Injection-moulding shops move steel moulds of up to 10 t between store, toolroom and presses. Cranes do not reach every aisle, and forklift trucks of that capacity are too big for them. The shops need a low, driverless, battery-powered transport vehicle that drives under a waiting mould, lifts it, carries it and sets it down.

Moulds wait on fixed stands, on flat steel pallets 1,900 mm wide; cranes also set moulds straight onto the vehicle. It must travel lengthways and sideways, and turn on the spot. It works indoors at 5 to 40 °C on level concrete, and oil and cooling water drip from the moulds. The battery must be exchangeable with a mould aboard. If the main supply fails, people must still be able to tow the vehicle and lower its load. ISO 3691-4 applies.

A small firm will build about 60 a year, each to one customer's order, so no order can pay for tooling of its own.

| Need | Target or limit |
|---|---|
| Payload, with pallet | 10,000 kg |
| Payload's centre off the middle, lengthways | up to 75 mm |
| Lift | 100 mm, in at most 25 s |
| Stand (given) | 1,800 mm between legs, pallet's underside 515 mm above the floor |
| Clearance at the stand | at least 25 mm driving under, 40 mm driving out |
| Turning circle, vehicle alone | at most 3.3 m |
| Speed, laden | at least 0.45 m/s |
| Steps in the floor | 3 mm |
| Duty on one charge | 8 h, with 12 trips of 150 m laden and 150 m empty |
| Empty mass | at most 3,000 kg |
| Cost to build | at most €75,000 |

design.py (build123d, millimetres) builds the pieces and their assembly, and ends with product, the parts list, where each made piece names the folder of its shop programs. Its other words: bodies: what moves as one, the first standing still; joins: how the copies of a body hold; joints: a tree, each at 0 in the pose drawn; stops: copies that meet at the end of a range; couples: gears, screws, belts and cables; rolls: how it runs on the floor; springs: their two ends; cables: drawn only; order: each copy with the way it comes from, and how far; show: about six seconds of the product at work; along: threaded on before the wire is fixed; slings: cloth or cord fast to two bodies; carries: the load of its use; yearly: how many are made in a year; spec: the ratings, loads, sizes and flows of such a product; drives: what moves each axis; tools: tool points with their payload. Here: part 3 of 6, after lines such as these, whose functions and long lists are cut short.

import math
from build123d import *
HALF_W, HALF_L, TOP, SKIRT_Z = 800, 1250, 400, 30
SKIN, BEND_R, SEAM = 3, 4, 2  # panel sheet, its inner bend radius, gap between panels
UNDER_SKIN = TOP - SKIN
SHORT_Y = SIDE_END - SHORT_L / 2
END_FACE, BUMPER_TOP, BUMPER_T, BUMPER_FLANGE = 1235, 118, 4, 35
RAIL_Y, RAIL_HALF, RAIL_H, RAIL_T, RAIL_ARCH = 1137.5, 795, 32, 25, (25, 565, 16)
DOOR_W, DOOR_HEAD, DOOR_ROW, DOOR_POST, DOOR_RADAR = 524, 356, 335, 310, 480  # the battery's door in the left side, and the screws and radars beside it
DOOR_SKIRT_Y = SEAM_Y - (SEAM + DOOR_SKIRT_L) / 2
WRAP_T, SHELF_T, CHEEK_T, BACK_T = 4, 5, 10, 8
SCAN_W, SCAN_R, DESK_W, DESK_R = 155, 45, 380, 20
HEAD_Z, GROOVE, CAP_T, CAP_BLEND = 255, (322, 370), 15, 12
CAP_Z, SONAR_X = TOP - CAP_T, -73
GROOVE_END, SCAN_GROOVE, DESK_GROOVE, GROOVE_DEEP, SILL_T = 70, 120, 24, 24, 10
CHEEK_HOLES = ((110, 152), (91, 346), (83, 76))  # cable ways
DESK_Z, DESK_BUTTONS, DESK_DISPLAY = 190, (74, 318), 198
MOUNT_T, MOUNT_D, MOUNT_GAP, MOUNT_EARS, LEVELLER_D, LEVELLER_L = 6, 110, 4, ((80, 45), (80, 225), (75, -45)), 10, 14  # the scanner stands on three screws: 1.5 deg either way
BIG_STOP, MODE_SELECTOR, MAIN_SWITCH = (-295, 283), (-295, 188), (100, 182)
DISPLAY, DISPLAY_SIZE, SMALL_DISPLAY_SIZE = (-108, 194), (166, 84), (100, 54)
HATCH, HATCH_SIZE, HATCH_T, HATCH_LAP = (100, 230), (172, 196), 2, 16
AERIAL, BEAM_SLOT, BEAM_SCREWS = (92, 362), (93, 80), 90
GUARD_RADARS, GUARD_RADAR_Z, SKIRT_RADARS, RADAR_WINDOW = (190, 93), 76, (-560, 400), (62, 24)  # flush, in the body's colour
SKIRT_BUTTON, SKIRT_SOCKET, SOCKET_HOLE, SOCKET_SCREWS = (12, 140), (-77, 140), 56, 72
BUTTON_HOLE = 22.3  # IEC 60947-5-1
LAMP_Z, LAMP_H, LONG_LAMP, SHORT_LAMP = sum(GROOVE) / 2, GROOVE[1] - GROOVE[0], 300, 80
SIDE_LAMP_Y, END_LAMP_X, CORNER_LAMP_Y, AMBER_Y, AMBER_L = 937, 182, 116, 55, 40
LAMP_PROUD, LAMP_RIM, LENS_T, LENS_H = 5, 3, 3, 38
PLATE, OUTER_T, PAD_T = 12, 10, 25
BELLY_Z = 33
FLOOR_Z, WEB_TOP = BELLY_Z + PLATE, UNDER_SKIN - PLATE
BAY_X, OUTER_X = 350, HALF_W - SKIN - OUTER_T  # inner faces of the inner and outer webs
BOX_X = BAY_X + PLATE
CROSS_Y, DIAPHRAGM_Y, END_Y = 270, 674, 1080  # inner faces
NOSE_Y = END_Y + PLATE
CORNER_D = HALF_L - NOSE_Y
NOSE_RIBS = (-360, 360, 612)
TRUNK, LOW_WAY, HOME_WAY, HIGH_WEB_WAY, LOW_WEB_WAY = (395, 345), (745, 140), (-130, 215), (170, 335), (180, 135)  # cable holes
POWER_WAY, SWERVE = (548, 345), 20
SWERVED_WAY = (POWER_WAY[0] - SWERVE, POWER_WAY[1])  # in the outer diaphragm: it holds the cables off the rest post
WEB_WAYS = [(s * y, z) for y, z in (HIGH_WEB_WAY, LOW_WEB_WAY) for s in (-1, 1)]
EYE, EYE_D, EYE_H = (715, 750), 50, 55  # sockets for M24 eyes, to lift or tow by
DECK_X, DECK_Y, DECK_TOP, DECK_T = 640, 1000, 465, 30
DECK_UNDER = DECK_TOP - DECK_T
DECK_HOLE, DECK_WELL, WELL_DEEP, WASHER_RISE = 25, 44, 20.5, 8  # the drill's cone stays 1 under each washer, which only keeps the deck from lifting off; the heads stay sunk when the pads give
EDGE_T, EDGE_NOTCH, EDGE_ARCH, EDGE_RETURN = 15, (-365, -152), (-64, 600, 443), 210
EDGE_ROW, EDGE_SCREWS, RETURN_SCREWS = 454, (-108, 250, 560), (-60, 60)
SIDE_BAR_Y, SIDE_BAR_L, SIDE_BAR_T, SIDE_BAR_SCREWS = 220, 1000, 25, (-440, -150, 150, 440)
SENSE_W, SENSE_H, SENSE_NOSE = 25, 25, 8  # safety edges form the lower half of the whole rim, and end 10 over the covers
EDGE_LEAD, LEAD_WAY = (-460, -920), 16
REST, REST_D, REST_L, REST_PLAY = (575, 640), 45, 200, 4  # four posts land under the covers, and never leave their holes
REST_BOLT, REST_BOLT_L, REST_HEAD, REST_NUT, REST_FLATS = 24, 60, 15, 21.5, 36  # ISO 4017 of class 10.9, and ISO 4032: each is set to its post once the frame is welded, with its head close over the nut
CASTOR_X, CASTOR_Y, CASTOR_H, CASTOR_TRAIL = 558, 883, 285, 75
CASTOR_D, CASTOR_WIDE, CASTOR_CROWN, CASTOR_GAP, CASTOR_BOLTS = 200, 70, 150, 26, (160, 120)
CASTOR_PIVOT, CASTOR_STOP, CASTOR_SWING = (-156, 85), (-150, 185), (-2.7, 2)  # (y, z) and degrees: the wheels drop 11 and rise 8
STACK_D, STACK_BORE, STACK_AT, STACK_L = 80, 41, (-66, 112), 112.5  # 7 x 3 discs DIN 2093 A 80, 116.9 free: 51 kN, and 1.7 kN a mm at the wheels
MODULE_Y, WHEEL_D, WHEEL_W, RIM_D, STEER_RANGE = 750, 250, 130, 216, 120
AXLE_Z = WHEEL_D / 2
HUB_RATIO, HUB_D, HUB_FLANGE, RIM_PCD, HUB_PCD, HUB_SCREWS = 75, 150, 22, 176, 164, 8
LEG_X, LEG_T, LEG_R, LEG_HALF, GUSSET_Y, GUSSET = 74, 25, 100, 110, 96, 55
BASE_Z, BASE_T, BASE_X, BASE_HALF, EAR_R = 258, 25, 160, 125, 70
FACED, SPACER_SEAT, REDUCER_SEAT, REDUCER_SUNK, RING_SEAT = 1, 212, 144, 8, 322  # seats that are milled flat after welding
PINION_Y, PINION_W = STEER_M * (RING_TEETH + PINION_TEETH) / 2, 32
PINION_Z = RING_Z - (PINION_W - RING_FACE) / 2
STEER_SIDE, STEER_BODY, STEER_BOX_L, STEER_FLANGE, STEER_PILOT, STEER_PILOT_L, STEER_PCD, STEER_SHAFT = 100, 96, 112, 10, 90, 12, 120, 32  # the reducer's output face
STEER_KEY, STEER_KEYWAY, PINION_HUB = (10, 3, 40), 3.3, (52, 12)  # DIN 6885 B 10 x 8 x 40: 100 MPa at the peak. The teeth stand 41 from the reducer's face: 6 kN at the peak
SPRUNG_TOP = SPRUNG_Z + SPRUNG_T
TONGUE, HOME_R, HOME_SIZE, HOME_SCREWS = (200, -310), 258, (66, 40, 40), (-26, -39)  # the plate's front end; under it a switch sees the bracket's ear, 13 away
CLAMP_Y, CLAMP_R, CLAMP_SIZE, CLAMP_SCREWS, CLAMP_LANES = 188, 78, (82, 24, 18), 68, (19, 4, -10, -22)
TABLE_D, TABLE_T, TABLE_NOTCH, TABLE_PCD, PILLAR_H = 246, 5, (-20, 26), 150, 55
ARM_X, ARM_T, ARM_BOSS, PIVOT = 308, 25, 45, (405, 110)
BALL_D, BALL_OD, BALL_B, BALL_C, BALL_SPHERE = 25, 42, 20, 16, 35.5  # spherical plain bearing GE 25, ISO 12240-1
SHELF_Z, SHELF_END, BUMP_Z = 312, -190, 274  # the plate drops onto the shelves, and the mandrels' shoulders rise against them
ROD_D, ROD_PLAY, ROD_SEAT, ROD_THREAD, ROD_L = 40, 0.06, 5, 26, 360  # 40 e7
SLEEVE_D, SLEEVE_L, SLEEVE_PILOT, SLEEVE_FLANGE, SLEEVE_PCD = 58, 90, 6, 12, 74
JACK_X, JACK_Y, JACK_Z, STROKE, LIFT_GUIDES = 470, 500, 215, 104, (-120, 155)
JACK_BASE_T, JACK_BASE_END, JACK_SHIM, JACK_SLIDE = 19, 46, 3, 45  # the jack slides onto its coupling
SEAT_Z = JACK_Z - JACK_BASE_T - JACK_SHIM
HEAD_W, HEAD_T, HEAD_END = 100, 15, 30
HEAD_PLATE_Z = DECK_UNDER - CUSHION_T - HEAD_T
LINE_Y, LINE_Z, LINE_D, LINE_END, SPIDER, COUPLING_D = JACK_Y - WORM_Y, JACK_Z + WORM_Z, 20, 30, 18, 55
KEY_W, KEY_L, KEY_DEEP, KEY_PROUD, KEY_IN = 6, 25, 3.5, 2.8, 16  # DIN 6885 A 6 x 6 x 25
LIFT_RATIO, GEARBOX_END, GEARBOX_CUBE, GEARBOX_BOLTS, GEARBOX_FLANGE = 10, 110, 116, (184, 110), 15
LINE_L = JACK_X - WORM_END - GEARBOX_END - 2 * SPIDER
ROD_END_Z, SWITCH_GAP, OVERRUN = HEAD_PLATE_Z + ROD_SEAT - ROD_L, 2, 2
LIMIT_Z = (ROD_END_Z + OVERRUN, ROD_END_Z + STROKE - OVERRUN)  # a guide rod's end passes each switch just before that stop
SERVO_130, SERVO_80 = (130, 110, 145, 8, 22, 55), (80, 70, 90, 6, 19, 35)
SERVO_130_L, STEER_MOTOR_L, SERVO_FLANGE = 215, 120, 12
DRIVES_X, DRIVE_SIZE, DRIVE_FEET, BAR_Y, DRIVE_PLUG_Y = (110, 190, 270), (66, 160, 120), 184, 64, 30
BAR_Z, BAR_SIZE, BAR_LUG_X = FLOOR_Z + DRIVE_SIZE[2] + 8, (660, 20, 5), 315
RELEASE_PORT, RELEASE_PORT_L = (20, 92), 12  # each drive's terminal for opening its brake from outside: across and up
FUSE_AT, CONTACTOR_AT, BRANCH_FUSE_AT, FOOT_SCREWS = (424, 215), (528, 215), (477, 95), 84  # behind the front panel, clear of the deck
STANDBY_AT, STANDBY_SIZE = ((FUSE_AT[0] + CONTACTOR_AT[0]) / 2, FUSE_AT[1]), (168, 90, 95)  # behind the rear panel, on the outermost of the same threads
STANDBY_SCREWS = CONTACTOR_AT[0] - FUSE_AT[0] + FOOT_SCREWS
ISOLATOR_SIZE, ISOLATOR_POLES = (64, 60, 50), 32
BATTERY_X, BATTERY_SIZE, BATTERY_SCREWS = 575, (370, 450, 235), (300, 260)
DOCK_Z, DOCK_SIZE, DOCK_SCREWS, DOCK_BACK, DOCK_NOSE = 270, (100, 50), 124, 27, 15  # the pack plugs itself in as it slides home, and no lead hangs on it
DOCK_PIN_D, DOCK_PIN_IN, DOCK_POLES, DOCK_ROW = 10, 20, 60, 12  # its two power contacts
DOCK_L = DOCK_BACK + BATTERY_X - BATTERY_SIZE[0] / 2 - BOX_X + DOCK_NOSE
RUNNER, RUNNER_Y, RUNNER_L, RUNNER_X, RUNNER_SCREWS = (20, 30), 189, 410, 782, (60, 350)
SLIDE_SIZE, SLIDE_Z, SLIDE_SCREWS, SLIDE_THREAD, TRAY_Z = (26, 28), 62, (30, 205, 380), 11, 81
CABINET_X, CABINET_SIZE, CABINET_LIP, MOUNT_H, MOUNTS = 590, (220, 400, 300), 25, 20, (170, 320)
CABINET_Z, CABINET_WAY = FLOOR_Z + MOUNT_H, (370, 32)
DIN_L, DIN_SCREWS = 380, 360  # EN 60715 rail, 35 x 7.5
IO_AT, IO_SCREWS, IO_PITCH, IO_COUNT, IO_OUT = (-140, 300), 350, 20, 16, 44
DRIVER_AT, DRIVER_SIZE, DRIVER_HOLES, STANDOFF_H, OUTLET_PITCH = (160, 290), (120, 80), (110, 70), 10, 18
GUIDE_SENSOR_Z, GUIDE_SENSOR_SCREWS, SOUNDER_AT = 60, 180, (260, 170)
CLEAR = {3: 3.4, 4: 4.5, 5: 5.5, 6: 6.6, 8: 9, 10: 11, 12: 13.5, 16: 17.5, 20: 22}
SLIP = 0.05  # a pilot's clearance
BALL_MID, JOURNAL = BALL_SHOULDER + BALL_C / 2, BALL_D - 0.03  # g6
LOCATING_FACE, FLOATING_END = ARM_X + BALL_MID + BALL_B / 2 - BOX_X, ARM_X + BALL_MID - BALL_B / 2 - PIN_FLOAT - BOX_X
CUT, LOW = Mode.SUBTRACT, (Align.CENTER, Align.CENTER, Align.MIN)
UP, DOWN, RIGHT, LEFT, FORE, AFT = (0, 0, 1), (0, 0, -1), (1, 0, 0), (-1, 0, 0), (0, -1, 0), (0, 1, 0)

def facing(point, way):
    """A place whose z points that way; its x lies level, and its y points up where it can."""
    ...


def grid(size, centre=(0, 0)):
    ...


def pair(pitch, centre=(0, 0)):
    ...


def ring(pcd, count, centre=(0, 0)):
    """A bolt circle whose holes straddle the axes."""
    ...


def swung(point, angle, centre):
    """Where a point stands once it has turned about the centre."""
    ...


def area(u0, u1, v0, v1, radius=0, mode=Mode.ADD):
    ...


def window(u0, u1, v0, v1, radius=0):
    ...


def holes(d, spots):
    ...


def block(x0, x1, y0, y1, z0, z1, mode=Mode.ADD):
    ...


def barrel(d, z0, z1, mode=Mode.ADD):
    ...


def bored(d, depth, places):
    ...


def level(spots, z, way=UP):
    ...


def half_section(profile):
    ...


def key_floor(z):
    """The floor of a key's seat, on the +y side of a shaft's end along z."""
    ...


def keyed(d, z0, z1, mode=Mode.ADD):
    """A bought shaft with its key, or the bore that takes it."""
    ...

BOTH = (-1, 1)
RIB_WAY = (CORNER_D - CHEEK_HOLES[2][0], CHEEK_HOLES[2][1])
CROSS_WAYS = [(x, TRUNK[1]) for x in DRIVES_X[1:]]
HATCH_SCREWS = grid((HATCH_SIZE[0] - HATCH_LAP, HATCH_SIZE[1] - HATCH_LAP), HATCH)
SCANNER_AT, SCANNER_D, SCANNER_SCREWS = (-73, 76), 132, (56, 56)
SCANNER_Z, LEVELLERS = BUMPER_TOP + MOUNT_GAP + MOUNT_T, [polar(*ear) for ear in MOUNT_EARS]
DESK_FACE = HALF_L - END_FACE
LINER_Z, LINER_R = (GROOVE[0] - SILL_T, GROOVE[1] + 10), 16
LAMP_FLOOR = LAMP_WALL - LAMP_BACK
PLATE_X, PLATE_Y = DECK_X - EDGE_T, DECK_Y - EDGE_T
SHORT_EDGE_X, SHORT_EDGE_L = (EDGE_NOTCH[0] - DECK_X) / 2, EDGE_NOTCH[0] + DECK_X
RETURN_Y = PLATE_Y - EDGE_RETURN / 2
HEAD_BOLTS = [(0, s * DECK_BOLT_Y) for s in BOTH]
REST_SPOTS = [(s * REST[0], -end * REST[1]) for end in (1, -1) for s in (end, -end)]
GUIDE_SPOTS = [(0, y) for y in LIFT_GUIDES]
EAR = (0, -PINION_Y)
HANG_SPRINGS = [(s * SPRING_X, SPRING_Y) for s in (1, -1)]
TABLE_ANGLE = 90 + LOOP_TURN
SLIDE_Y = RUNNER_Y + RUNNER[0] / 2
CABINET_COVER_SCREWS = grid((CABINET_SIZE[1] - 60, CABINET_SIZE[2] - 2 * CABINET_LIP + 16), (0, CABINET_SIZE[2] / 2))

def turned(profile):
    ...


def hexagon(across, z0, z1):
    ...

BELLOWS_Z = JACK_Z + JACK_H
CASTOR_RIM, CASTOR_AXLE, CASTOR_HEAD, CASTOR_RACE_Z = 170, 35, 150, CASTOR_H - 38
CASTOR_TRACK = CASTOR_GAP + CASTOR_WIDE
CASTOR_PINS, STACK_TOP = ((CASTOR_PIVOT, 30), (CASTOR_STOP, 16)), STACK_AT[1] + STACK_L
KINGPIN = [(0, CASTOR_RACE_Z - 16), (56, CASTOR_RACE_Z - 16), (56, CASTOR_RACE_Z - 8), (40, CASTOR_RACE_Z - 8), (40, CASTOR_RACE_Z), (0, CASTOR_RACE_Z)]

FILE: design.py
def make_castor_fork():
    """The swivel, with the bridge that the spring bears on and the two cheeks that carry the arm."""
    (pivot_y, pivot_z), near, far = CASTOR_PIVOT, CASTOR_GAP / 2, CASTOR_GAP / 2 + 16
    with BuildPart() as fork:
        barrel(CASTOR_HEAD, STACK_TOP, CASTOR_RACE_Z)
        with BuildSketch(Plane.XY.offset(STACK_TOP)):
            Polygon((-far, pivot_y - 24), (far, pivot_y - 24), (CASTOR_HEAD / 2, 0), (-CASTOR_HEAD / 2, 0), align=None)
        extrude(amount=CASTOR_RACE_Z - STACK_TOP - 0.5)
        for x in (near, -far):
            with BuildSketch(Plane.YZ.offset(x)):
                area(pivot_y - 24, pivot_y + 44, pivot_z - 26, STACK_TOP + 12, 10)
            extrude(amount=far - near)
        for (y, z), d in CASTOR_PINS:
            with Locations(facing((0, y, z), RIGHT)):
                barrel(d, -far, far)
        with Locations((0, STACK_AT[0])):
            barrel(STACK_BORE - 1, STACK_AT[1] + 30, STACK_TOP)  # guides the discs
        revolve(half_section([(d and d + 0.1, z - 0.05 * (d == 56 and z < CASTOR_RACE_Z - 10)) for d, z in KINGPIN]), Axis.Z, mode=CUT)
    return fork.part


def make_castor_arm():
    """It carries the axle and the spring's seat; the stop pin runs in the slot of its horn."""
    (pivot_y, pivot_z), (stop_y, stop_z), (stack_y, stack_z), axle = CASTOR_PIVOT, CASTOR_STOP, STACK_AT, (CASTOR_TRAIL, CASTOR_D / 2)
    slot_ends = [swung(CASTOR_STOP, -angle, CASTOR_PIVOT) for angle in CASTOR_SWING]
    with BuildPart() as arm:
        with BuildSketch(Plane.YZ):
            area(pivot_y - 22, stop_y + 28, pivot_z - 26, stop_z + 20, 18)
            Polygon((pivot_y, pivot_z - 26), (axle[0], axle[1] - 41), (axle[0], axle[1] + 41), (-15, stack_z), (pivot_y, stack_z), align=None)
            with Locations(axle):
                Circle(41)
            holes(CASTOR_PINS[0][1] + 0.1, [CASTOR_PIVOT])
            SlotCenterPoint([(a + b) / 2 for a, b in zip(*slot_ends)], slot_ends[0], CASTOR_PINS[1][1] + 0.2, mode=CUT)
        extrude(amount=CASTOR_GAP / 2 - 0.1, both=True)
        with Locations((0, stack_y)):
            barrel(STACK_D + 2, stack_z - 16, stack_z)
            barrel(STACK_BORE - 1, stack_z, stack_z + 12)
        with Locations(*(facing((s * CASTOR_TRACK / 2, *axle), (s, 0, 0)) for s in BOTH)):
            barrel(CASTOR_AXLE, -CASTOR_TRACK / 2, CASTOR_WIDE / 2 - 10)
            barrel(CASTOR_AXLE + 15, CASTOR_WIDE / 2 - 11.9, CASTOR_WIDE / 2 - 2)  # axle nut
    return arm.part


def make_castor_spring():
    """The discs are drawn as one tube"""
    return turned([(STACK_BORE, 0), (STACK_D, 0), (STACK_D, STACK_L), (STACK_BORE, STACK_L)])


def make_castor_wheel():
    half = CASTOR_WIDE / 2
    return turned([(CASTOR_AXLE + 0.1, -half), (80, -half), (90, 15 - half), (145, 15 - half), (152, -half), (CASTOR_RIM, -half), (CASTOR_RIM, half), (152, half), (145, half - 20),
                   (90, half - 20), (80, half - 12), (CASTOR_AXLE + 0.1, half - 12)])


def make_castor_tyre():
    """Crowned, so that it scrubs on a small patch as the castor swings round."""
    with BuildPart() as tread:
        with BuildSketch(Plane.XZ) as section:
            with Locations((CASTOR_D / 2 - CASTOR_CROWN, 0)):
                Circle(CASTOR_CROWN)
            area(CASTOR_RIM / 2, CASTOR_D, -CASTOR_WIDE / 2, CASTOR_WIDE / 2, mode=Mode.INTERSECT)
            fillet(section.vertices().group_by(Axis.X)[1], 4)
        revolve(axis=Axis.Z)
    return tread.part


def make_jaw_coupling():
    with BuildPart() as coupling:
        Cylinder(COUPLING_D / 2, 2 * LINE_END + SPIDER)
        chamfer(coupling.edges().filter_by(GeomType.CIRCLE), 1)
        with PolarLocations(COUPLING_D / 2, 6):  # the spider shows between the jaws
            Box(3, 8, SPIDER + 4, mode=CUT)
        for s in BOTH:
            keyed(LINE_D, s * SPIDER / 2, s * (SPIDER / 2 + LINE_END), CUT)
    return coupling.part


# ------------------------------------------------------------------------------------------------ bought: motors and reducers
# All are drawn from the motor's mounting face, with the shaft along +z.
PLUG_L, PLUG_BACK = 29, 0.65


def servo_plugs(frame, length, outlet):
    """Where the power cable and the feedback cable leave, and their glands' sizes."""
    side = frame[0]
    return [((s * 0.14 * side, side / 2 + 14, outlet * PLUG_L - PLUG_BACK * length), gland * side) for s, gland in zip(BOTH, (0.18, 0.13))]


def servo_case(frame, length, outlet):
    side, pilot, pcd, screw, shaft, _ = frame
    with BuildPart() as case:
        with BuildSketch():
            RectangleRounded(side, side, 8)
            holes(CLEAR[screw], ring(pcd, 4))
        extrude(amount=-SERVO_FLANGE)
        with BuildSketch(Plane.XY.offset(-SERVO_FLANGE)) as stator:
            Rectangle(side, side)
            chamfer(stator.vertices(), 0.32 * side)
        extrude(amount=SERVO_FLANGE - 0.78 * length)
        revolve(half_section([(0, -length), (0.85 * side, -length, 5), (0.85 * side, -0.78 * length), (0, -0.78 * length)]), Axis.Z)  # brake and encoder
        barrel(pilot - SLIP, 0, 4)
        for (x, y, z), gland in servo_plugs(frame, length, outlet):
            block(0.1 * x, 1.8 * x, side / 4, y + 14, -PLUG_BACK * length - 15, -PLUG_BACK * length + 15)
            with Locations((x, y)):
                barrel(gland, -PLUG_BACK * length, z)
        barrel(side / 2 + 1, -0.7 * length - 0.05, -19.95, CUT)
        barrel(shaft + 3.1, -20, 4, CUT)
    return case.part


def servo_rotor(frame, length):
    side, _, _, _, shaft, reach = frame
    with BuildPart() as rotor:
        barrel(side / 2, -0.7 * length, -20)
        barrel(shaft + 3, -20, 4)
        barrel(shaft, 4, 8)
        keyed(shaft, 8, reach)
    return rotor.part


def make_traction_motor():
    return servo_case(SERVO_130, SERVO_130_L, 1)


def make_traction_rotor():
    return servo_rotor(SERVO_130, SERVO_130_L)


def make_lift_motor():
    return servo_case(SERVO_130, SERVO_130_L, -1)


def make_lift_rotor():
    return servo_rotor(SERVO_130, SERVO_130_L)


def make_steering_motor():
    return servo_case(SERVO_80, STEER_MOTOR_L, 1)


def make_steering_rotor():
    return servo_rotor(SERVO_80, STEER_MOTOR_L)


def input_shaft(frame, start, end):
    """A reducer's input: a keyed sleeve for the motor's shaft, and the sun pinion's stem."""
    shaft, reach = frame[4:]
    with BuildPart() as sun:
        barrel(shaft + 16, start, reach + 6)
        barrel(20, reach, end)
        keyed(shaft, start, reach, CUT)
    return sun.part


def input_room(frame, start, end):
    shaft, reach = frame[4:]
    barrel(shaft + 10, 0, start, CUT)
    barrel(shaft + 16.1, start - 0.05, reach + 6.05, CUT)
    barrel(20.2, reach, end + 1, CUT)


WHEEL_MID = LEG_X + LEG_T  # from the traction motor's face to the wheel's middle
HUB_SUN = WHEEL_MID + 20


def make_hub_housing():
    with BuildPart() as housing:
        revolve(half_section([(0, LEG_T - 8), (SERVO_130[1] - SLIP, LEG_T - 8, 1), (SERVO_130[1] - SLIP, LEG_T), (184, LEG_T, 1), (184, LEG_T + 13, 1), (120, LEG_T + 13), (120, 60),
                              (132, 60), (132, 90), (120, 90), (120, HUB_SUN), (0, HUB_SUN)]), Axis.Z)
        bored(10, 13, level(ring(HUB_PCD, HUB_SCREWS), LEG_T, DOWN))
        input_room(SERVO_130, LEG_T - 5, HUB_SUN)
    return housing.part


def make_hub_output():
    seat, near, far = WHEEL_MID - HUB_FLANGE, LEG_T + 14, WHEEL_MID + WHEEL_W / 2 - 2
    with BuildPart() as drum:
        revolve(half_section([(120.1, near), (HUB_D - SLIP, near), (HUB_D - SLIP, seat - 16), (194, seat - 16, 1), (194, seat, 1), (HUB_D - SLIP, seat), (HUB_D - SLIP, far, 2), (0, far),
                              (0, HUB_SUN + 1), (120.1, HUB_SUN + 1), (120.1, 90.05), (132.1, 90.05), (132.1, 59.95), (120.1, 59.95)]), Axis.Z)
        bored(10, 16, level(ring(RIM_PCD, HUB_SCREWS), seat))
    return drum.part


def make_hub_input():
    return input_shaft(SERVO_130, LEG_T - 5, HUB_SUN)


STEER_SUN, STEER_SEAT = 61, STEER_BOX_L + PINION_Z - PINION_HUB[1] - BASE_Z - REDUCER_SUNK
STEER_END, STEER_THREAD = STEER_SEAT + PINION_HUB[1] + PINION_W - 2, 28


def make_steering_reducer():
    side, pilot, pcd, screw = SERVO_80[:4]
    with BuildPart() as case:
        with BuildSketch():
            RectangleRounded(side, side, 8)
        extrude(amount=25)
        barrel(STEER_BODY, 25, STEER_BOX_L)
        with BuildSketch(Plane.XY.offset(STEER_BOX_L)):
            RectangleRounded(STEER_SIDE, STEER_SIDE, 8)
            holes(CLEAR[8], ring(STEER_PCD, 4))
        extrude(amount=-STEER_FLANGE)
        barrel(STEER_PILOT - SLIP, STEER_BOX_L, STEER_BOX_L + STEER_PILOT_L)
        barrel(pilot, 0, 5, CUT)
        input_room(SERVO_80, 8, STEER_SUN)
        barrel(70.1, STEER_SUN + 0.05, STEER_SUN + 21.05, CUT)
        barrel(40.1, STEER_SUN + 2, STEER_BOX_L + STEER_PILOT_L, CUT)
        bored(screw, 16, level(ring(pcd, 4), 0, DOWN))
    return case.part


def make_steering_output():
    wide, proud, long = STEER_KEY
    with BuildPart() as shaft:
        barrel(70, STEER_SUN + 0.1, STEER_SUN + 21)  # planet carrier
        barrel(40, STEER_SUN + 21, STEER_SEAT)
        barrel(STEER_SHAFT, STEER_SEAT, STEER_END)
        block(-wide / 2, wide / 2, 0, STEER_SHAFT / 2 + proud, STEER_SEAT + 1, STEER_SEAT + 1 + long)
        barrel(12, STEER_END - STEER_THREAD, STEER_END, CUT)  # DIN 332-2
    return shaft.part


def make_steering_input():
    return input_shaft(SERVO_80, 8, STEER_SUN)


GEARBOX_Z = LINE_Y - CROSS_Y - PLATE
GEARBOX_SUN = GEARBOX_Z - 35.1

def make_lift_gearbox():
    with BuildPart() as case:
        with BuildSketch():
            RectangleRounded(GEARBOX_BOLTS[0] + 32, GEARBOX_BOLTS[1] + 40, 10)
            holes(CLEAR[10], grid(GEARBOX_BOLTS))
            holes(8, ring(SERVO_130[2], 4))
        extrude(amount=GEARBOX_FLANGE)
        barrel(GEARBOX_CUBE, GEARBOX_FLANGE, GEARBOX_Z - GEARBOX_CUBE / 2 - 20)  # planetary stage
        barrel(90, GEARBOX_FLANGE, GEARBOX_Z)
        with BuildSketch(Plane.YZ), Locations((0, GEARBOX_Z)):  # bevel stage
            RectangleRounded(GEARBOX_CUBE, GEARBOX_CUBE, 14)
        extrude(amount=GEARBOX_CUBE / 2, both=True)
        barrel(SERVO_130[1], 0, 5, CUT)
        with Locations(Location((0, 0, GEARBOX_Z), (0, 90, 0))):
            Cylinder(38, GEARBOX_CUBE + 20)
            Cylinder(35.05, 60.1, mode=CUT)
            Cylinder(12.55, 2 * GEARBOX_END, mode=CUT)
        input_room(SERVO_130, 8, GEARBOX_SUN)
    return case.part


def make_gearbox_output():
    with BuildPart() as shaft:
        Cylinder(35, 60)
        Cylinder(12.5, 2 * (GEARBOX_END - LINE_END - 2))
        for s in BOTH:
            barrel(LINE_D, 0, s * GEARBOX_END)
            keyed(LINE_D, s * (GEARBOX_END - KEY_IN - KEY_L / 2), s * (GEARBOX_END - KEY_IN + KEY_L / 2))
    return shaft.part


def make_gearbox_input():
    return input_shaft(SERVO_130, 8, GEARBOX_SUN)


# ------------------------------------------------------------------------------------------------ bought: controls and sensors
# Panel units are drawn from the face that they sit on.
STEM = [(0, -15), (22, -15), (22, 0)]  # M22 x 1.5
COLLAR_SEAT, CONTACT_DEEP = 3, 44


def mushroom(d, rise):
    with BuildPart() as button:
        revolve(half_section([*STEM, (30, 0), (30, 11), (0.6 * d, 11), (0.6 * d, rise / 2), (d, rise / 2 + 3), (d, rise), (0, rise)]), Axis.Z)
        fillet(button.edges().group_by(Axis.Z)[-1], 0.15 * d)
    return button.part


def make_large_stop_button():
    return mushroom(60, 44)


def make_stop_button():
    return mushroom(40, 36)


def stop_collar(d):
    return turned([(BUTTON_HOLE, 0), (d, 0), (d, 6, 1), (d - 6, 6), (d - 6, COLLAR_SEAT), (BUTTON_HOLE, COLLAR_SEAT)])


def make_large_stop_collar():
    return stop_collar(94)


def make_stop_button_collar():
    return stop_collar(68)


def selector(d):
    with BuildPart() as knob:
        revolve(half_section([*STEM, (d, 0), (d, 10, 3), (0.72 * d, 10), (0.66 * d, 22, 2), (0, 22)]), Axis.Z)
        with BuildSketch(Plane.XY.offset(20)):
            SlotOverall(0.62 * d, 12, rotation=90)
        extrude(amount=12, taper=6)
    return knob.part


def make_mode_selector():
    return selector(76)


def make_desk_selector():
    return selector(62)


def make_main_switch():
    with BuildPart() as switch:
        with BuildSketch():
            RectangleRounded(90, 88, 12)
        extrude(amount=20)
        fillet(switch.edges().group_by(Axis.Z)[-1], 4)
        barrel(22, -15, 0)
        barrel(54, 16, 20, CUT)
    return switch.part


def make_main_switch_knob():
    return turned([(0, 16), (53.8, 16), (53.8, 23, 1.5), (34, 23), (32, 20), (26, 20), (24, 28, 2), (0, 28)])


def make_isolator():
    """Drawn like a contact block, on the main switch's stem; its two terminals look up."""
    wide, high, deep = ISOLATOR_SIZE
    with BuildPart() as isolator:
        barrel(40, -6, 0)
        with BuildSketch(Plane.XY.offset(-6)):
            RectangleRounded(wide, high, 6)
        extrude(amount=6 - deep)
        with Locations(*(facing((x, high / 2, -deep / 2 - 3), AFT) for x, _ in pair(ISOLATOR_POLES))):
            barrel(22, 0, 10)
        barrel(22, -14, 0, CUT)
    return isolator.part


def make_start_button():
    return turned([*STEM, (62, 0), (58, 12, 2), (38, 12), (38, 6), (0, 6)])


def make_start_button_lens():
    return turned([(0, 6), (37.8, 6), (37.8, 17, 4), (0, 17)])


def make_contact_block():
    with BuildPart() as contacts:
        barrel(29, -6, 0)
        block(-15, 15, -15, 15, -16, -6)
        with GridLocations(12, 0, 2, 1):
            block(-5.8, 5.8, -19, 19, -CONTACT_DEEP, -16)
        barrel(22, -14, 0, CUT)
    return contacts.part


def make_charging_socket():
    with BuildPart() as socket:
        revolve(half_section([(0, -38), (SOCKET_HOLE - 1, -38, 2), (SOCKET_HOLE - 1, 0), (88, 0), (88, 4, 1), (60, 4), (60, 9, 1), (52, 9), (52, 0), (0, 0)]), Axis.Z)
        bored(CLEAR[4], 4, level(ring(SOCKET_SCREWS, 4), 4))
    return socket.part


def make_charging_cap():
    return turned([(0, 0), (51.8, 0), (51.8, 7, 1), (20, 7), (18, 12, 1), (0, 12)])


DISPLAY_PROUD, DISPLAY_DEEP = 3, 28


def display(size):
    with BuildPart() as unit:
        with BuildSketch():
            RectangleRounded(*size, 3)
            holes(CLEAR[3], pair(size[0] - 10))
        extrude(amount=DISPLAY_PROUD)
        with BuildSketch():
            RectangleRounded(size[0] - 24, size[1] - 12, 3)
        extrude(amount=-DISPLAY_DEEP)
        with BuildSketch(Plane.XY.offset(DISPLAY_PROUD)):
            Rectangle(size[0] - 24, size[1] - 12)
        extrude(amount=-1.5, mode=CUT)
    return unit.part


def make_touch_display():
    return display(DISPLAY_SIZE)


def make_charge_display():
    return display(SMALL_DISPLAY_SIZE)


def make_dome():
    """The amber marker, and the radio's aerial: both screw into M12 x 1."""
    with BuildPart() as dome:
        Cylinder(13, 14, align=LOW)
        fillet(dome.edges().group_by(Axis.Z)[-1], 9)
        barrel(12, -14, 0)
    return dome.part


def make_sonar():
    """It looks ahead over the scanner's plane, for what juts out at deck height."""
    return turned([(0, -14), (12, -14), (12, 0), (32, 0), (32, 10, 2), (22, 10), (20, 7), (0, 7)])


SCANNER_BASE, SCANNER_H = 42, 120


def make_scanner():
    with BuildPart() as scanner:
        revolve(half_section([(0, 0), (SCANNER_D, 0, 1), (SCANNER_D, SCANNER_BASE, 2), (0, SCANNER_BASE)]), Axis.Z)
        bored(5, 12, level(grid(SCANNER_SCREWS), 0, DOWN))
        with Locations(facing((0, CHEEK_HOLES[0][0] - SCANNER_AT[1], CHEEK_HOLES[0][1] - SCANNER_Z), LEFT)):
            barrel(18, 0, SCANNER_D / 2 + 2)  # M12 plug
    return scanner.part


def make_scanner_hood():
    return turned([(0, SCANNER_BASE), (SCANNER_D - 14, SCANNER_BASE), (SCANNER_D - 2, SCANNER_H - 14), (SCANNER_D, SCANNER_H - 14), (SCANNER_D, SCANNER_H, 3), (0, SCANNER_H)])


LIMIT_REACH = JACK_Y - LIFT_GUIDES[1] - ROD_D / 2 - CROSS_Y - SWITCH_GAP
HOME_PLUG = HOME_SIZE[1] / 2 - HOME_SIZE[0] - 16


def make_home_switch():
    """It hangs under the module's plate and senses downward; its plug looks sideways"""
    long, wide, high = HOME_SIZE
    with BuildPart() as switch:
        with BuildSketch():
            area(wide / 2 - long, wide / 2, -wide / 2, wide / 2, 3)
            holes(CLEAR[5], [(x, 0) for x in HOME_SCREWS])
        extrude(amount=-high)
        with Locations(facing((0, 0, -high / 2), RIGHT)):
            barrel(14, HOME_PLUG, wide / 2 - long)
    return switch.part


def make_limit_switch():
    """Drawn from its lock nut"""
    with BuildPart() as switch:
        barrel(12, -LIMIT_REACH, 20)
        extrude(*hexagon(17, 0, 4))
    return switch.part


RADAR_SIZE = (110, 32, 30)


def make_radar():
    """Drawn from the back of the sheet; its radome fills the window."""
    long, high, deep = RADAR_SIZE
    with BuildPart() as sensor:
        block(-long / 2, long / 2, -high / 2, high / 2, -deep, 0)
        with BuildSketch():
            SlotOverall(RADAR_WINDOW[0] - 1, RADAR_WINDOW[1] - 1)
        extrude(amount=SKIN)
        bored(4, 10, level(pair(BEAM_SCREWS), 0))
    return sensor.part


# The safety edges are drawn where they hang, from the deck's underside. Each is flush with the rim above it, or in the arch with the plate, and ends a seam short of the next
def safety_edge(*runs):
    with BuildPart() as edge:
        with BuildSketch():
            for run in runs:
                area(*run)
        extrude(amount=-SENSE_H)
        fillet(edge.edges().group_by(Axis.Z)[0], SENSE_NOSE)
    return edge.part


def make_end_safety_edge():
    return safety_edge((-DECK_X, EDGE_ARCH[0], -DECK_Y, SENSE_W - DECK_Y))


def make_arch_safety_edge():
    return safety_edge((EDGE_ARCH[0] + SEAM, EDGE_ARCH[1] - SEAM, -PLATE_Y, SENSE_W - PLATE_Y))


def make_corner_safety_edge():
    return safety_edge((EDGE_ARCH[1], DECK_X, -DECK_Y, SENSE_W - DECK_Y), (DECK_X - SENSE_W, DECK_X, -DECK_Y, EDGE_RETURN - PLATE_Y))


def make_side_safety_edge():
    start, end, inner = SIDE_BAR_Y - SIDE_BAR_L / 2, SIDE_BAR_Y + SIDE_BAR_L / 2, PLATE_X - SENSE_W
    return safety_edge((inner, PLATE_X, EDGE_RETURN - PLATE_Y + SEAM, start + SENSE_W), (PLATE_X, PLATE_X + SIDE_BAR_T, start, end),
                       (inner, PLATE_X, end - SENSE_W, DECK_Y - SENSE_W - SEAM))


# ------------------------------------------------------------------------------------------------ bought: supply and control
FOOT_T_UNIT = 5


def footed(pitch, wide, long, high, screw):
    """A unit's case on a foot with two screw holes."""
    with BuildSketch() as foot:
        RectangleRounded(pitch + 16, wide, 5)
        holes(CLEAR[screw], pair(pitch))
    with BuildSketch() as case:
        RectangleRounded(long, wide, 4)
    with BuildPart() as unit:
        extrude(foot.sketch, FOOT_T_UNIT, dir=UP)
        extrude(case.sketch, high, dir=UP)
    return unit.part


def make_guidance_sensor():
    return footed(GUIDE_SENSOR_SCREWS, 36, GUIDE_SENSOR_SCREWS - 20, 26, 5)


def make_sounder():
    with BuildPart() as sounder:
        add(footed(FOOT_SCREWS, 64, 64, 20, 5))
        barrel(60, 20, 36)
        barrel(44, 30, 36, CUT)
    return sounder.part


IO_PORTS, IO_HALF, IO_PORT_L = [(k - (IO_COUNT - 1) / 2) * IO_PITCH for k in range(IO_COUNT)], 30, 20


def make_io_module():
    with BuildPart() as module:
        add(footed(IO_SCREWS, 2 * IO_HALF, IO_SCREWS - 20, IO_OUT + 12, 5))
        with Locations(*(facing((x, -IO_HALF, IO_OUT), FORE) for x in IO_PORTS)):
            barrel(16, 0, IO_PORT_L)
        block(-IO_PITCH, IO_PITCH, IO_HALF, 2 * IO_HALF, 20, IO_OUT + 12)  # plugs for supply and data
    return module.part


DRIVE_PLUG_H = DRIVE_SIZE[2] + 25


def make_servo_drive():
    wide, long, high = DRIVE_SIZE
    with BuildPart() as drive:
        add(footed(DRIVE_FEET, wide, long, high, 6))
        with GridLocations(14, wide, 10, 2):  # cooling fins
            block(-4, 4, -5, 5, 15, high, CUT)
        barrel(24, high, DRIVE_PLUG_H)
        with Locations(*pair(2 * DRIVE_PLUG_Y)):
            barrel(16, high, DRIVE_PLUG_H)
        with Locations(*pair(2 * BAR_Y)):
            barrel(16, high, BAR_Z - FLOOR_Z)
        bored(6, 12, level(pair(2 * BAR_Y), BAR_Z - FLOOR_Z))
        with Locations((long / 2, *RELEASE_PORT)):
            block(0, RELEASE_PORT_L, -9, 9, -7, 7)
    return drive.part


POST_H, POST_PITCH = 75, 36


def power_unit(high):
    with BuildPart() as unit:
        add(footed(FOOT_SCREWS, 56, 66, high, 6))
        with Locations(*pair(POST_PITCH)):
            barrel(20, high, POST_H)
    return unit.part


def make_fuse():
    return power_unit(40)


def make_main_contactor():
    return power_unit(60)


LUG_L, LUG_T = 40, 3


def make_cable_lug():
    with BuildPart() as lug:
        with BuildSketch(), Locations((0, 5)):
            SlotCenterToCenter(10, 16, rotation=90)
            holes(CLEAR[6], [(0, -5)])
        extrude(amount=LUG_T)
        with Locations(facing((0, 14, 7), AFT)):
            barrel(14, 0, LUG_L - 14)
    return lug.part


BATTERY_Z = TRAY_Z + SKIN


def make_battery():
    long, wide, high = BATTERY_SIZE
    with BuildPart() as pack:
        with BuildSketch():
            RectangleRounded(long, wide, 10)
        extrude(amount=high)
        for s in BOTH:
            block(-long / 2 - 24, -long / 2, s * 60, s * 150, high - 70, high - 55)  # handles
            block(-long / 2 - 16, -long / 2, s * 68, s * 142, high - 70, high - 55, CUT)
        with Locations(facing((-long / 2, 0, high - 62), LEFT)):  # isolator
            barrel(60, 0, 8)
            block(-26, 26, -6, 6, 8, 24)
        with BuildSketch(Plane.YZ.offset(long / 2)), Locations((0, DOCK_Z - BATTERY_Z)):  # socket, at the far end from the door
            RectangleRounded(DOCK_SIZE[0] + 1, DOCK_SIZE[1] + 1, 5)
        extrude(amount=-DOCK_NOSE - 1, mode=CUT)
        bored(DOCK_PIN_D, DOCK_NOSE + DOCK_PIN_IN + 2, [facing((long / 2, y, z), RIGHT) for y, z in pair(DOCK_POLES, (0, DOCK_Z + DOCK_ROW - BATTERY_Z))])
        bored(8, 14, level(grid(BATTERY_SCREWS), 0, DOWN))
    return pack.part


def make_battery_dock():
    """Drawn from the web, through which its leads go into the power bay. Its insert floats 2 either way, and its nose finds the pack's socket."""
    with BuildPart() as dock:
        with BuildSketch(Plane.XY.offset(-DOCK_BACK)):
            RectangleRounded(*DOCK_SIZE, 5)
        extrude(amount=DOCK_L)
        chamfer(dock.edges().group_by(Axis.Z)[-1], 4)
        with BuildSketch():
            RectangleRounded(DOCK_SCREWS + 16, DOCK_SIZE[1] + 10, 5)
            holes(CLEAR[5], pair(DOCK_SCREWS))
        extrude(amount=FOOT_T_UNIT)
        bored(DOCK_PIN_D, DOCK_L, level(pair(DOCK_POLES, (0, DOCK_ROW)), DOCK_L - DOCK_BACK))
    return dock.part


def make_dock_contact():
    return turned([(0, 0), (DOCK_PIN_D, 0), (DOCK_PIN_D, DOCK_L + DOCK_PIN_IN, 2), (0, DOCK_L + DOCK_PIN_IN)])


def make_standby_battery():
    long, wide, high = STANDBY_SIZE
    return footed(STANDBY_SCREWS, wide, long, high, 6)


DIN_H, DIN_UNIT_H = 7.5, 110


def make_din_rail():
    half = [(0, 0), (13.5, 0), (13.5, DIN_H - 1), (17.5, DIN_H - 1), (17.5, DIN_H), (12.5, DIN_H), (12.5, 1), (0, 1)]
    with BuildPart() as rail:
        with BuildSketch(Plane.YZ):
            Polygon(*half, align=None)
            mirror(about=Plane.YZ)
        extrude(amount=DIN_L / 2, both=True)
        bored(CLEAR[4], 1, level(pair(DIN_SCREWS), 1))
    return rail.part


def din_unit(wide, deep):
    """Drawn from the rail's back; it clips over the rail's lips."""
    with BuildPart() as unit:
        block(-wide / 2, wide / 2, -DIN_UNIT_H / 2, DIN_UNIT_H / 2, 4, deep)
        chamfer(unit.edges().filter_by(Axis.X).group_by(Axis.Z)[-1], 8)
        block(-wide, wide, -17.5, 17.5, DIN_H - 1, DIN_H, CUT)
        block(-wide, wide, -17, 17, 0, DIN_H, CUT)
        block(6 - wide / 2, wide / 2 - 6, -30, 30, deep - 2, deep, CUT)
    return unit.part


def make_vehicle_controller():
    return din_unit(100, 140)


def make_safety_controller():
    return din_unit(52, 120)


def make_network_switch():
    return din_unit(44, 110)


def make_fused_terminals():
    return din_unit(44, 100)


def make_converter():
    return din_unit(82, 130)


# ------------------------------------------------------------------------------------------------ the load: an injection mould
MOULD_AT = (20, 60, DECK_TOP)
MOULD_PLATE, MOULD_X, MOULD_Y, MOULD_H, MOULD_SPLIT = 72, 530, (-830, 890), 685, 455


def make_mould():
    front, back = MOULD_Y
    with BuildPart() as mould:
        with BuildSketch() as clamp:
            Rectangle(1280, 2100)
            chamfer(clamp.vertices(), 20)
        extrude(amount=MOULD_PLATE)
        with BuildSketch(Plane.XY.offset(MOULD_PLATE)) as halves:
            area(-MOULD_X, MOULD_X, front, back)
            chamfer(halves.vertices(), 20)
            for s in BOTH:  # recesses for the guide pillars
                window(s * (MOULD_X - 90), s * (MOULD_X + 1), front + 110, front + 340)
                window(s * (MOULD_X - 90), s * (MOULD_X + 1), back - 290, back - 100)
        extrude(amount=MOULD_H - MOULD_PLATE)
        block(-680, 620, front - 50, 1040, MOULD_H, MOULD_H + MOULD_PLATE)
        with BuildSketch(Plane.XY.offset(MOULD_SPLIT)):  # parting line
            Rectangle(2000, 3000)
            area(100 - MOULD_X, MOULD_X - 100, front + 30, back - 30, mode=CUT)
        extrude(amount=8, mode=CUT)
        block(-300, 300, -520, 560, MOULD_SPLIT - 200, MOULD_SPLIT + 110, CUT)  # cavity
        for y, way in ((front, FORE), (back, AFT)):
            with BuildSketch(Plane((0, y, 0), x_dir=(-way[1], 0, 0), z_dir=way)):
                with Locations(*((x, MOULD_SPLIT + 45) for x in (-345, -125, 95, 312))):
                    RectangleRounded(84, 90, 25)
                area(-345, 312, MOULD_SPLIT, MOULD_SPLIT + 42)
                with Locations(*((x, 642) for x in (-238, -80, 202, 302, 490)), *((x, z) for x, z in ((-440, 545), (433, 545), (-434, 338), (-312, 338), (310, 338), (424, 338), (-25, 135), (380, 155)))):
                    Circle(19)
                with Locations(*((x, 148) for x in (-420, -240, 203, 480))):
                    SlotOverall(70, 36, rotation=90)
            extrude(amount=-60, mode=CUT)
        for s in BOTH:
            side = facing((s * MOULD_X, 0, 0), (s, 0, 0))
            block(s * (MOULD_X - 110), s * MOULD_X, -340, 460, MOULD_SPLIT - 30, MOULD_SPLIT + 40, CUT)
            for d, y, z in ((160, -305, 280), (90, -115, 284), (30, 282, 298), (30, 462, 298), (30, 462, 578)):
                bored(d, 140, [side * Pos(s * y, z)])
            for z in (MOULD_PLATE, MOULD_H - 135):  # side locks
                block(s * (MOULD_X - 20), s * (MOULD_X + 45), front + 345, front + 400, z, z + 135)
        with Locations(*((x, front - 70) for x in (-315, 430))):
            barrel(56, MOULD_PLATE, MOULD_PLATE + 40)
            barrel(36, MOULD_PLATE, MOULD_PLATE + 85)
    return mould.part


# ------------------------------------------------------------------------------------------------ where the copies stand
HERE, HALF_TURN, FLIP, ROLL = Location(), Rot(0, 0, 180), Rot(0, 180, 0), Rot(180, 0, 0)
ENDS = [HERE, HALF_TURN]


def within(bases, *places):
    return [base * place for base in bases for place in places]


def ends(*places):
    """At the front, then at the rear; or on the right side, then on the left."""
    return within(ENDS, *places)


def flipped(x, y, z, thickness):
    """A flat plate in each quarter; at the front left and the rear right it lies the other way up."""
    return ends(Pos(x, -y, z), Pos(-x, -y, z + thickness) * FLIP)


def upright(y):
    """A diaphragm in each quarter."""
    return ends(facing((BOX_X, -y, 0), FORE), facing((-BOX_X, -y - PLATE, 0), AFT))


SIDE, NOSE, NOSE_WALL = facing((HALF_W, 0, 0), RIGHT), facing((0, -END_FACE, 0), FORE), facing((0, -NOSE_Y, 0), FORE)
BUMPER, CHARGING = facing((0, -HALF_L, 0), FORE), SIDE * Pos(SHORT_Y, 0)
DOOR_SIDE = HALF_TURN * SIDE
SCAN, DESK = Pos(HALF_W, -HALF_L), Pos(-HALF_W, -HALF_L)
CHEEKS = ends(SCAN * facing((-SCAN_W, 0, 0), RIGHT), DESK * facing((DESK_W - CHEEK_T, 0, 0), RIGHT))
DESK_FRONT = DESK * facing((0, DESK_FACE, 0), FORE)
DESK_HOLES = ends(*(DESK_FRONT * Pos(u, DESK_Z) for u in DESK_BUTTONS))  # the stop is the inner one in front, the outer one behind
HATCH_FACE = NOSE * Pos(0, 0, HATCH_T)
BEHIND = Pos(0, 0, -SKIN)

SIDE_LAMPS = [SIDE * Pos(-SIDE_LAMP_Y, LAMP_Z), facing((-HALF_W, -SIDE_LAMP_Y, LAMP_Z), LEFT) * HALF_TURN]
END_LAMP = DESK * facing((END_LAMP_X, 0, LAMP_Z), FORE)
CORNER_LAMPS = [SCAN * facing((0, CORNER_LAMP_Y, LAMP_Z), RIGHT), DESK * facing((0, CORNER_LAMP_Y, LAMP_Z), LEFT)]
LONG_LAMPS, SHORT_LAMPS = ends(*SIDE_LAMPS, END_LAMP), ends(*CORNER_LAMPS)
LENS, LED = Pos(0, 0, LAMP_PROUD - LENS_T), Pos(0, 0, LAMP_FLOOR)

MODULES = ends(Pos(0, -MODULE_Y))
TRACTION, STEERING = facing((WHEEL_MID, 0, AXLE_Z), LEFT), Pos(*EAR, BASE_Z + REDUCER_SUNK - STEER_BOX_L)
TRACTION_MOTOR = TRACTION * Rot(0, 0, 90)  # its plugs face sideways, so it swings under the lift gearbox with the wheel at full rise
STEER_MOTOR, AXLE = STEERING * Rot(0, 0, 90), facing((0, 0, AXLE_Z), RIGHT)
ARMS = within(MODULES, facing((ARM_X, 0, 0), RIGHT), facing((-ARM_X, 0, 0), LEFT))
SEATS = within(MODULES, facing((ARM_X, *PIVOT), RIGHT), facing((-ARM_X, *PIVOT), LEFT))
BALLS, PINS = within(SEATS, Pos(0, 0, BALL_MID)), within(MODULES, facing((BOX_X, *PIVOT), RIGHT), facing((-BOX_X, *PIVOT), LEFT))
PIVOT_WASHERS = within(PINS[::2], Pos(0, 0, LOCATING_FACE - BALL_B) * FLIP)
CLAMP_Z, TABLE = SPRUNG_TOP + CLAMP_SIZE[2] / 2, Pos(0, 0, SPRUNG_TOP - TABLE_T) * Rot(0, 0, TABLE_ANGLE)
CLAMPS = within(MODULES, Pos(CLAMP_SIZE[1] / 2, CLAMP_Y, CLAMP_Z) * Rot(0, 0, 90))
TABLE_CLAMPS = within(MODULES, TABLE * Pos(CLAMP_R, CLAMP_SIZE[1] / 2, TABLE_T + CLAMP_SIZE[2] / 2))
JACKS = ends(Pos(JACK_X, -JACK_Y, JACK_Z), Pos(-JACK_X, -JACK_Y, JACK_Z))
WORMS = ends(facing((JACK_X, -LINE_Y, LINE_Z), LEFT), facing((-JACK_X, -LINE_Y, LINE_Z), RIGHT))
LINES = ends(*(facing((s * (GEARBOX_END + SPIDER + LINE_L / 2), -LINE_Y, LINE_Z), (s, 0, 0)) for s in (1, -1)))
GEARBOXES = ends(facing((0, -CROSS_Y - PLATE, LINE_Z), FORE))
LIFT_MOTORS = within(GEARBOXES, Rot(0, 0, -90))
HEADS = within(JACKS, Pos(0, 0, HEAD_PLATE_Z - JACK_Z))
SLEEVES = within(JACKS, *level(GUIDE_SPOTS, 0))
CASTORS = [Pos(place.position) for place in ends(Pos(CASTOR_X, -CASTOR_Y), Pos(-CASTOR_X, -CASTOR_Y))]  # all trail the same way
CASTOR_WHEELS = within(CASTORS, *(facing((s * CASTOR_TRACK / 2, CASTOR_TRAIL, CASTOR_D / 2), (s, 0, 0)) for s in BOTH))

DECK_FRONT, DECK_SIDE = facing((0, -PLATE_Y, EDGE_ROW), FORE), facing((PLATE_X, 0, EDGE_ROW), RIGHT)
CABINET, TRAY = Pos(CABINET_X, 0, CABINET_Z), Pos(-RUNNER_X, 0, TRAY_Z)
SLIDES = [Pos(-RUNNER_X, -SLIDE_Y, SLIDE_Z) * ROLL, Pos(-RUNNER_X, SLIDE_Y, SLIDE_Z)]
DIN = CABINET * facing((SKIN - CABINET_SIZE[0] / 2, 0, CABINET_SIZE[2] / 2), RIGHT)
CABINET_FRONT = CABINET * facing((CABINET_SIZE[0] / 2, 0, 0), RIGHT)
LUGS = [Pos(x, s * BAR_Y, BAR_Z + BAR_SIZE[2]) * Rot(0, 0, 90 - 90 * s) for x, s in ((BAR_LUG_X, -1), (-BAR_LUG_X, 1), (BAR_LUG_X, 1))]
DRIVER = NOSE_WALL * Pos(*DRIVER_AT, STANDOFF_H)
SCANNER, STANDBY, DOCK = SCAN * Pos(*SCANNER_AT, SCANNER_Z), HALF_TURN * NOSE_WALL * Pos(*STANDBY_AT), facing((-BOX_X, 0, DOCK_Z), LEFT)
BEAM_WAYS = [facing((s * x, -y - PLATE / 2, z), FORE) for s in BOTH for y, (x, z) in ((CROSS_Y, TRUNK), (DIAPHRAGM_Y, TRUNK), (END_Y, TRUNK), (CROSS_Y, LOW_WAY))]
POWER_WAYS = [facing((x, -y - PLATE / 2, z), FORE) for y, (x, z) in ((CROSS_Y, POWER_WAY), (DIAPHRAGM_Y, SWERVED_WAY), (END_Y, POWER_WAY))]
BUMPER_WINDOWS = ends(BUMPER * Pos(*BEAM_SLOT))  # of the radars
CORNER_WINDOWS = ends(DESK * facing((GUARD_RADARS[0], 0, GUARD_RADAR_Z), FORE), DESK * facing((0, GUARD_RADARS[1], GUARD_RADAR_Z), LEFT))
SIDE_WINDOWS = [side * Pos(y, LOW_WAY[1]) for side, along in ((SIDE, SKIRT_RADARS), (DOOR_SIDE, (-DOOR_RADAR, DOOR_RADAR))) for y in along]
SWITCHES = ends(HATCH_FACE * Pos(*MAIN_SWITCH))

PLACES = {
    "Belly plate": [Pos(0, 0, BELLY_Z)],
    "Inner web": ends(facing((BAY_X, 0, 0), RIGHT)),
    "Outer web": ends(facing((OUTER_X, 0, 0), RIGHT)),
    "Cross member": ends(facing((0, -CROSS_Y, 0), FORE)),
    "Inner diaphragm": upright(CROSS_Y),
    "Outer diaphragm": upright(DIAPHRAGM_Y),
    "Jack seat": flipped(JACK_X, JACK_Y, SEAT_Z - PAD_T, PAD_T),
    "Spring shelf": within(MODULES, *level(HANG_SPRINGS, SHELF_Z - PAD_T)),
    "Castor pad": flipped(CASTOR_X, CASTOR_Y, CASTOR_H, PAD_T),
    "End plate": ends(facing((0, -END_Y, 0), FORE)),
    "Nose rib": ends(*(facing((x, -NOSE_Y, 0), LEFT) for x in NOSE_RIBS)),
    "Top plate": ends(Pos(BAY_X, 0, WEB_TOP)),
    "Eye socket": ends(*(Pos(s * EYE[0], -EYE[1], TOP - EYE_H) for s in (1, -1))),
    "Grommet": ends(*BEAM_WAYS, *(facing((x, -CROSS_Y - PLATE / 2, z), FORE) for x, z in CROSS_WAYS), *(facing((BAY_X + PLATE / 2, y, z), RIGHT) for y, z in WEB_WAYS),
                    NOSE_WALL * Pos(*HOME_WAY, -PLATE / 2), facing((NOSE_RIBS[0], -NOSE_Y - RIB_WAY[0], RIB_WAY[1]), RIGHT))
    + [*POWER_WAYS, facing((LOW_WAY[0], DIAPHRAGM_Y + PLATE / 2, LOW_WAY[1]), FORE)],

    "Long panel": [SIDE],
    "Door panel": [DOOR_SIDE],
    "Battery door": [DOOR_SIDE],
    "Right lamp panel": ends(CHARGING),
    "Left lamp panel": ends(SIDE * Pos(-SHORT_Y, 0)),
    "Long skirt": [SIDE],
    "Door skirt": [DOOR_SIDE * Pos(-DOOR_SKIRT_Y, 0, -SKIN) * FLIP, DOOR_SIDE * Pos(DOOR_SKIRT_Y, 0)],
    "Short skirt": [*ends(SIDE * Pos(-SHORT_Y, 0)), HALF_TURN * CHARGING],
    "Charging skirt": [CHARGING],
    "End panel": ends(NOSE),
    "Hatch": ends(NOSE * Pos(*HATCH)),
    "Bumper": ends(BUMPER),
    "End rail": ends(facing((0, -RAIL_Y, TOP), FORE)),
    "End cover": ends(Pos(0, -MODULE_Y, UNDER_SKIN)),
    "Jack cover": flipped(JACK_X, JACK_Y, UNDER_SKIN, SKIN),
    "Middle cover": [Pos(0, 0, UNDER_SKIN)],
    "Cover grommet": ends(Pos(*EDGE_LEAD, TOP - SKIN / 2)),
    "Clinch nut": [*within(ends(NOSE), *level(HATCH_SCREWS, -SKIN, DOWN)), *within([CHARGING], *level(ring(SOCKET_SCREWS, 4, SKIRT_SOCKET), -SKIN, DOWN)),
                   *within([CABINET_FRONT], *level(CABINET_COVER_SCREWS, -SKIN, DOWN)), *within([DIN], *level(pair(DIN_SCREWS), -SKIN, DOWN))],

    "Scanner back": ends(SCAN * facing((0, CORNER_D, 0), FORE)),
    "Desk back": ends(DESK * facing((0, CORNER_D, 0), FORE)),
    "Corner cheek": CHEEKS,
    "Cheek grommet": within(CHEEKS, *level(CHEEK_HOLES, CHEEK_T / 2)),
    "Scanner floor": ends(SCAN * Pos(0, 0, BUMPER_TOP - SHELF_T)),
    "Scanner shelf": ends(SCAN * Pos(0, 0, HEAD_Z)),
    "Desk shelf": ends(*(DESK * Pos(0, 0, z) for z in (BUMPER_TOP - SHELF_T, HEAD_Z))),
    "Scanner cap": ends(SCAN * Pos(0, 0, CAP_Z)),
    "Desk cap": ends(DESK * Pos(0, 0, CAP_Z)),
    "Scanner liner": ends(SCAN),
    "Desk liner": ends(DESK * facing((GROOVE_DEEP, 0, 0), RIGHT)),
    "Scanner sill": ends(SCAN * Pos(0, 0, LINER_Z[0])),
    "Desk sill": ends(DESK * Pos(0, 0, LINER_Z[0])),
    "Scanner guard": ends(SCAN),
    "Desk guard": ends(DESK),
    "Scanner head": ends(SCAN),
    "Desk head": ends(DESK),
    "Desk panel": ends(DESK),

    "Long lamp housing": LONG_LAMPS,
    "Short lamp housing": SHORT_LAMPS,
    "Long LED board": within(LONG_LAMPS, LED),
    "Short LED board": within(SHORT_LAMPS, LED),
    "Side lens": within(ends(*SIDE_LAMPS), LENS),
    "Amber lens": within(ends(*SIDE_LAMPS), LENS),
    "End lens": ends(END_LAMP * LENS),
    "Corner lens": within(SHORT_LAMPS, LENS),
    "Lamp grommet": within(SHORT_LAMPS, Pos(0, 0, -GROOVE_DEEP - WRAP_T / 2)),
    "Amber marker": ends(SCAN * facing((-GROOVE_DEEP, AMBER_Y, LAMP_Z), RIGHT)),
    "Lamp driver board": ends(DRIVER),
    "Standoff": within(ends(DRIVER), *level(grid(DRIVER_HOLES), -STANDOFF_H)),

    "Large stop collar": ends(NOSE * Pos(*BIG_STOP)),
    "Large stop button": [*ends(NOSE * Pos(*BIG_STOP, COLLAR_SEAT)), DESK_HOLES[2]],
    "Stop button collar": [DESK_HOLES[1]],
    "Stop button": [DESK_HOLES[1] * Pos(0, 0, COLLAR_SEAT)],
    "Mode selector": ends(NOSE * Pos(*MODE_SELECTOR)),
    "Desk selector": DESK_HOLES[::3],
    "Main switch": SWITCHES[:1],
    "Main switch knob": SWITCHES[:1],
    "Isolator": [NOSE * Pos(*MAIN_SWITCH)],
    "Release switch": SWITCHES[1:],
    "Release switch knob": SWITCHES[1:],
    "Start button": [CHARGING * Pos(*SKIRT_BUTTON)],
    "Start button lens": [CHARGING * Pos(*SKIRT_BUTTON)],
    "Contact block": [*ends(NOSE * Pos(*BIG_STOP) * BEHIND, NOSE * Pos(*MODE_SELECTOR) * BEHIND), *within(DESK_HOLES, BEHIND),
                      HALF_TURN * NOSE * Pos(*MAIN_SWITCH), CHARGING * Pos(*SKIRT_BUTTON) * BEHIND],
    "Charging socket": [CHARGING * Pos(*SKIRT_SOCKET)],
    "Charging cap": [CHARGING * Pos(*SKIRT_SOCKET)],
    "Touch display": ends(NOSE * Pos(*DISPLAY)),
    "Charge display": ends(DESK_FRONT * Pos(DESK_DISPLAY, DESK_Z)),
    "Aerial": ends(NOSE * Pos(*AERIAL)),
    "Scanner": ends(SCANNER),
    "Scanner hood": ends(SCANNER),
    "Scanner mount": ends(SCANNER * Pos(0, 0, -MOUNT_T)),
    "Levelling screw": within(ends(SCANNER), *level(LEVELLERS, BUMPER_TOP - SCANNER_Z)),
    "Sonar": ends(SCAN * facing((SONAR_X, GROOVE_DEEP, LAMP_Z), FORE)),
    "Bumper sensor": within(BUMPER_WINDOWS, Pos(0, 0, -BUMPER_T)),
    "Corner sensor": within(CORNER_WINDOWS, Pos(0, 0, -WRAP_T)),
    "Side sensor": within(SIDE_WINDOWS, BEHIND),

    "Guidance sensor": ends(NOSE_WALL * Pos(0, GUIDE_SENSOR_Z)),
    "Sounder": ends(NOSE_WALL * Pos(*SOUNDER_AT)),
    "IO module": ends(NOSE_WALL * Pos(*IO_AT)),

    "Deck plate": [Pos(0, 0, DECK_UNDER)],
    "Rest post": level(REST_SPOTS, DECK_UNDER),
    "Deck edge": ends(DECK_FRONT),
    "Short deck edge": ends(DECK_FRONT * Pos(SHORT_EDGE_X, 0)),
    "Deck corner": ends(DECK_SIDE * Pos(-RETURN_Y, 0)),
    "Deck side bar": ends(DECK_SIDE * Pos(SIDE_BAR_Y, 0)),
    **{f"{run} safety edge": ends(Pos(0, 0, DECK_UNDER)) for run in ("End", "Arch", "Corner", "Side")},
    "Mould": [Pos(MOULD_AT)],

    "Jack shim": flipped(JACK_X, JACK_Y, SEAT_Z, JACK_SHIM),
    "Rest bolt": level(REST_SPOTS, DECK_UNDER - REST_L - REST_HEAD),
    "Rest nut": level(REST_SPOTS, SEAT_Z),
    "Jack base": within(JACKS, Pos(0, 0, -JACK_BASE_T)),
    "Jack housing": JACKS,
    "Worm": WORMS,
    "Worm wheel": JACKS,
    "Lift screw": JACKS,
    "Bellows": within(JACKS, Pos(0, 0, BELLOWS_Z - JACK_Z)),
    "Head plate": HEADS,
    "Deck cushion": within(HEADS, Pos(0, 0, HEAD_T)),
    "Deck sleeve": within(HEADS, *level(HEAD_BOLTS, HEAD_T)),
    "Deck washer": within(HEADS, *level(HEAD_BOLTS, DECK_UNDER + WASHER_RISE - HEAD_PLATE_Z)),
    "Lift rod": within(HEADS, *level(GUIDE_SPOTS, ROD_SEAT)),
    "Guide sleeve": SLEEVES,
    "Guide bush": within(SLEEVES, Pos(0, 0, 1 - SLEEVE_PILOT), Pos(0, 0, SLEEVE_L - 1) * FLIP),
    "Lift shaft": LINES,
    "Parallel key": within(LINES, *(key_floor(s * (LINE_L / 2 - KEY_IN)).location for s in BOTH)),
    "Jaw coupling": within(LINES, *(Pos(0, 0, s * (LINE_L + SPIDER) / 2) for s in BOTH)),
    "Lift gearbox": GEARBOXES,
    "Gearbox output": ends(facing((0, -LINE_Y, LINE_Z), RIGHT)),
    "Gearbox input": LIFT_MOTORS,
    "Lift motor": LIFT_MOTORS,
    "Lift rotor": LIFT_MOTORS,
    "Limit switch": [facing((JACK_X, s * CROSS_Y, z), (0, -s, 0)) for s in BOTH for z in LIMIT_Z],

    "Bracket base": within(MODULES, Pos(0, 0, BASE_Z)),
    "Bracket leg": within(MODULES, AXLE * Pos(0, 0, LEG_X)),
    "Bracket gusset": within(MODULES, *(facing((WHEEL_MID, s * GUSSET_Y, BASE_Z), FORE) for s in BOTH)),
    **{name: within(MODULES, TRACTION) for name in ("Hub housing", "Hub output", "Hub input", "Traction rotor")},
    "Traction motor": within(MODULES, TRACTION_MOTOR),
    "Wheel rim": within(MODULES, AXLE),
    "Tyre band": within(MODULES, AXLE),
    "Drive tyre": within(MODULES, AXLE),
    **{name: within(MODULES, STEER_MOTOR) for name in ("Steering reducer", "Steering input", "Steering motor", "Steering rotor")},
    "Steering output": within(MODULES, STEERING),
    "Steering pinion": within(MODULES, Pos(*EAR, PINION_Z) * Rot(0, 0, 90)),
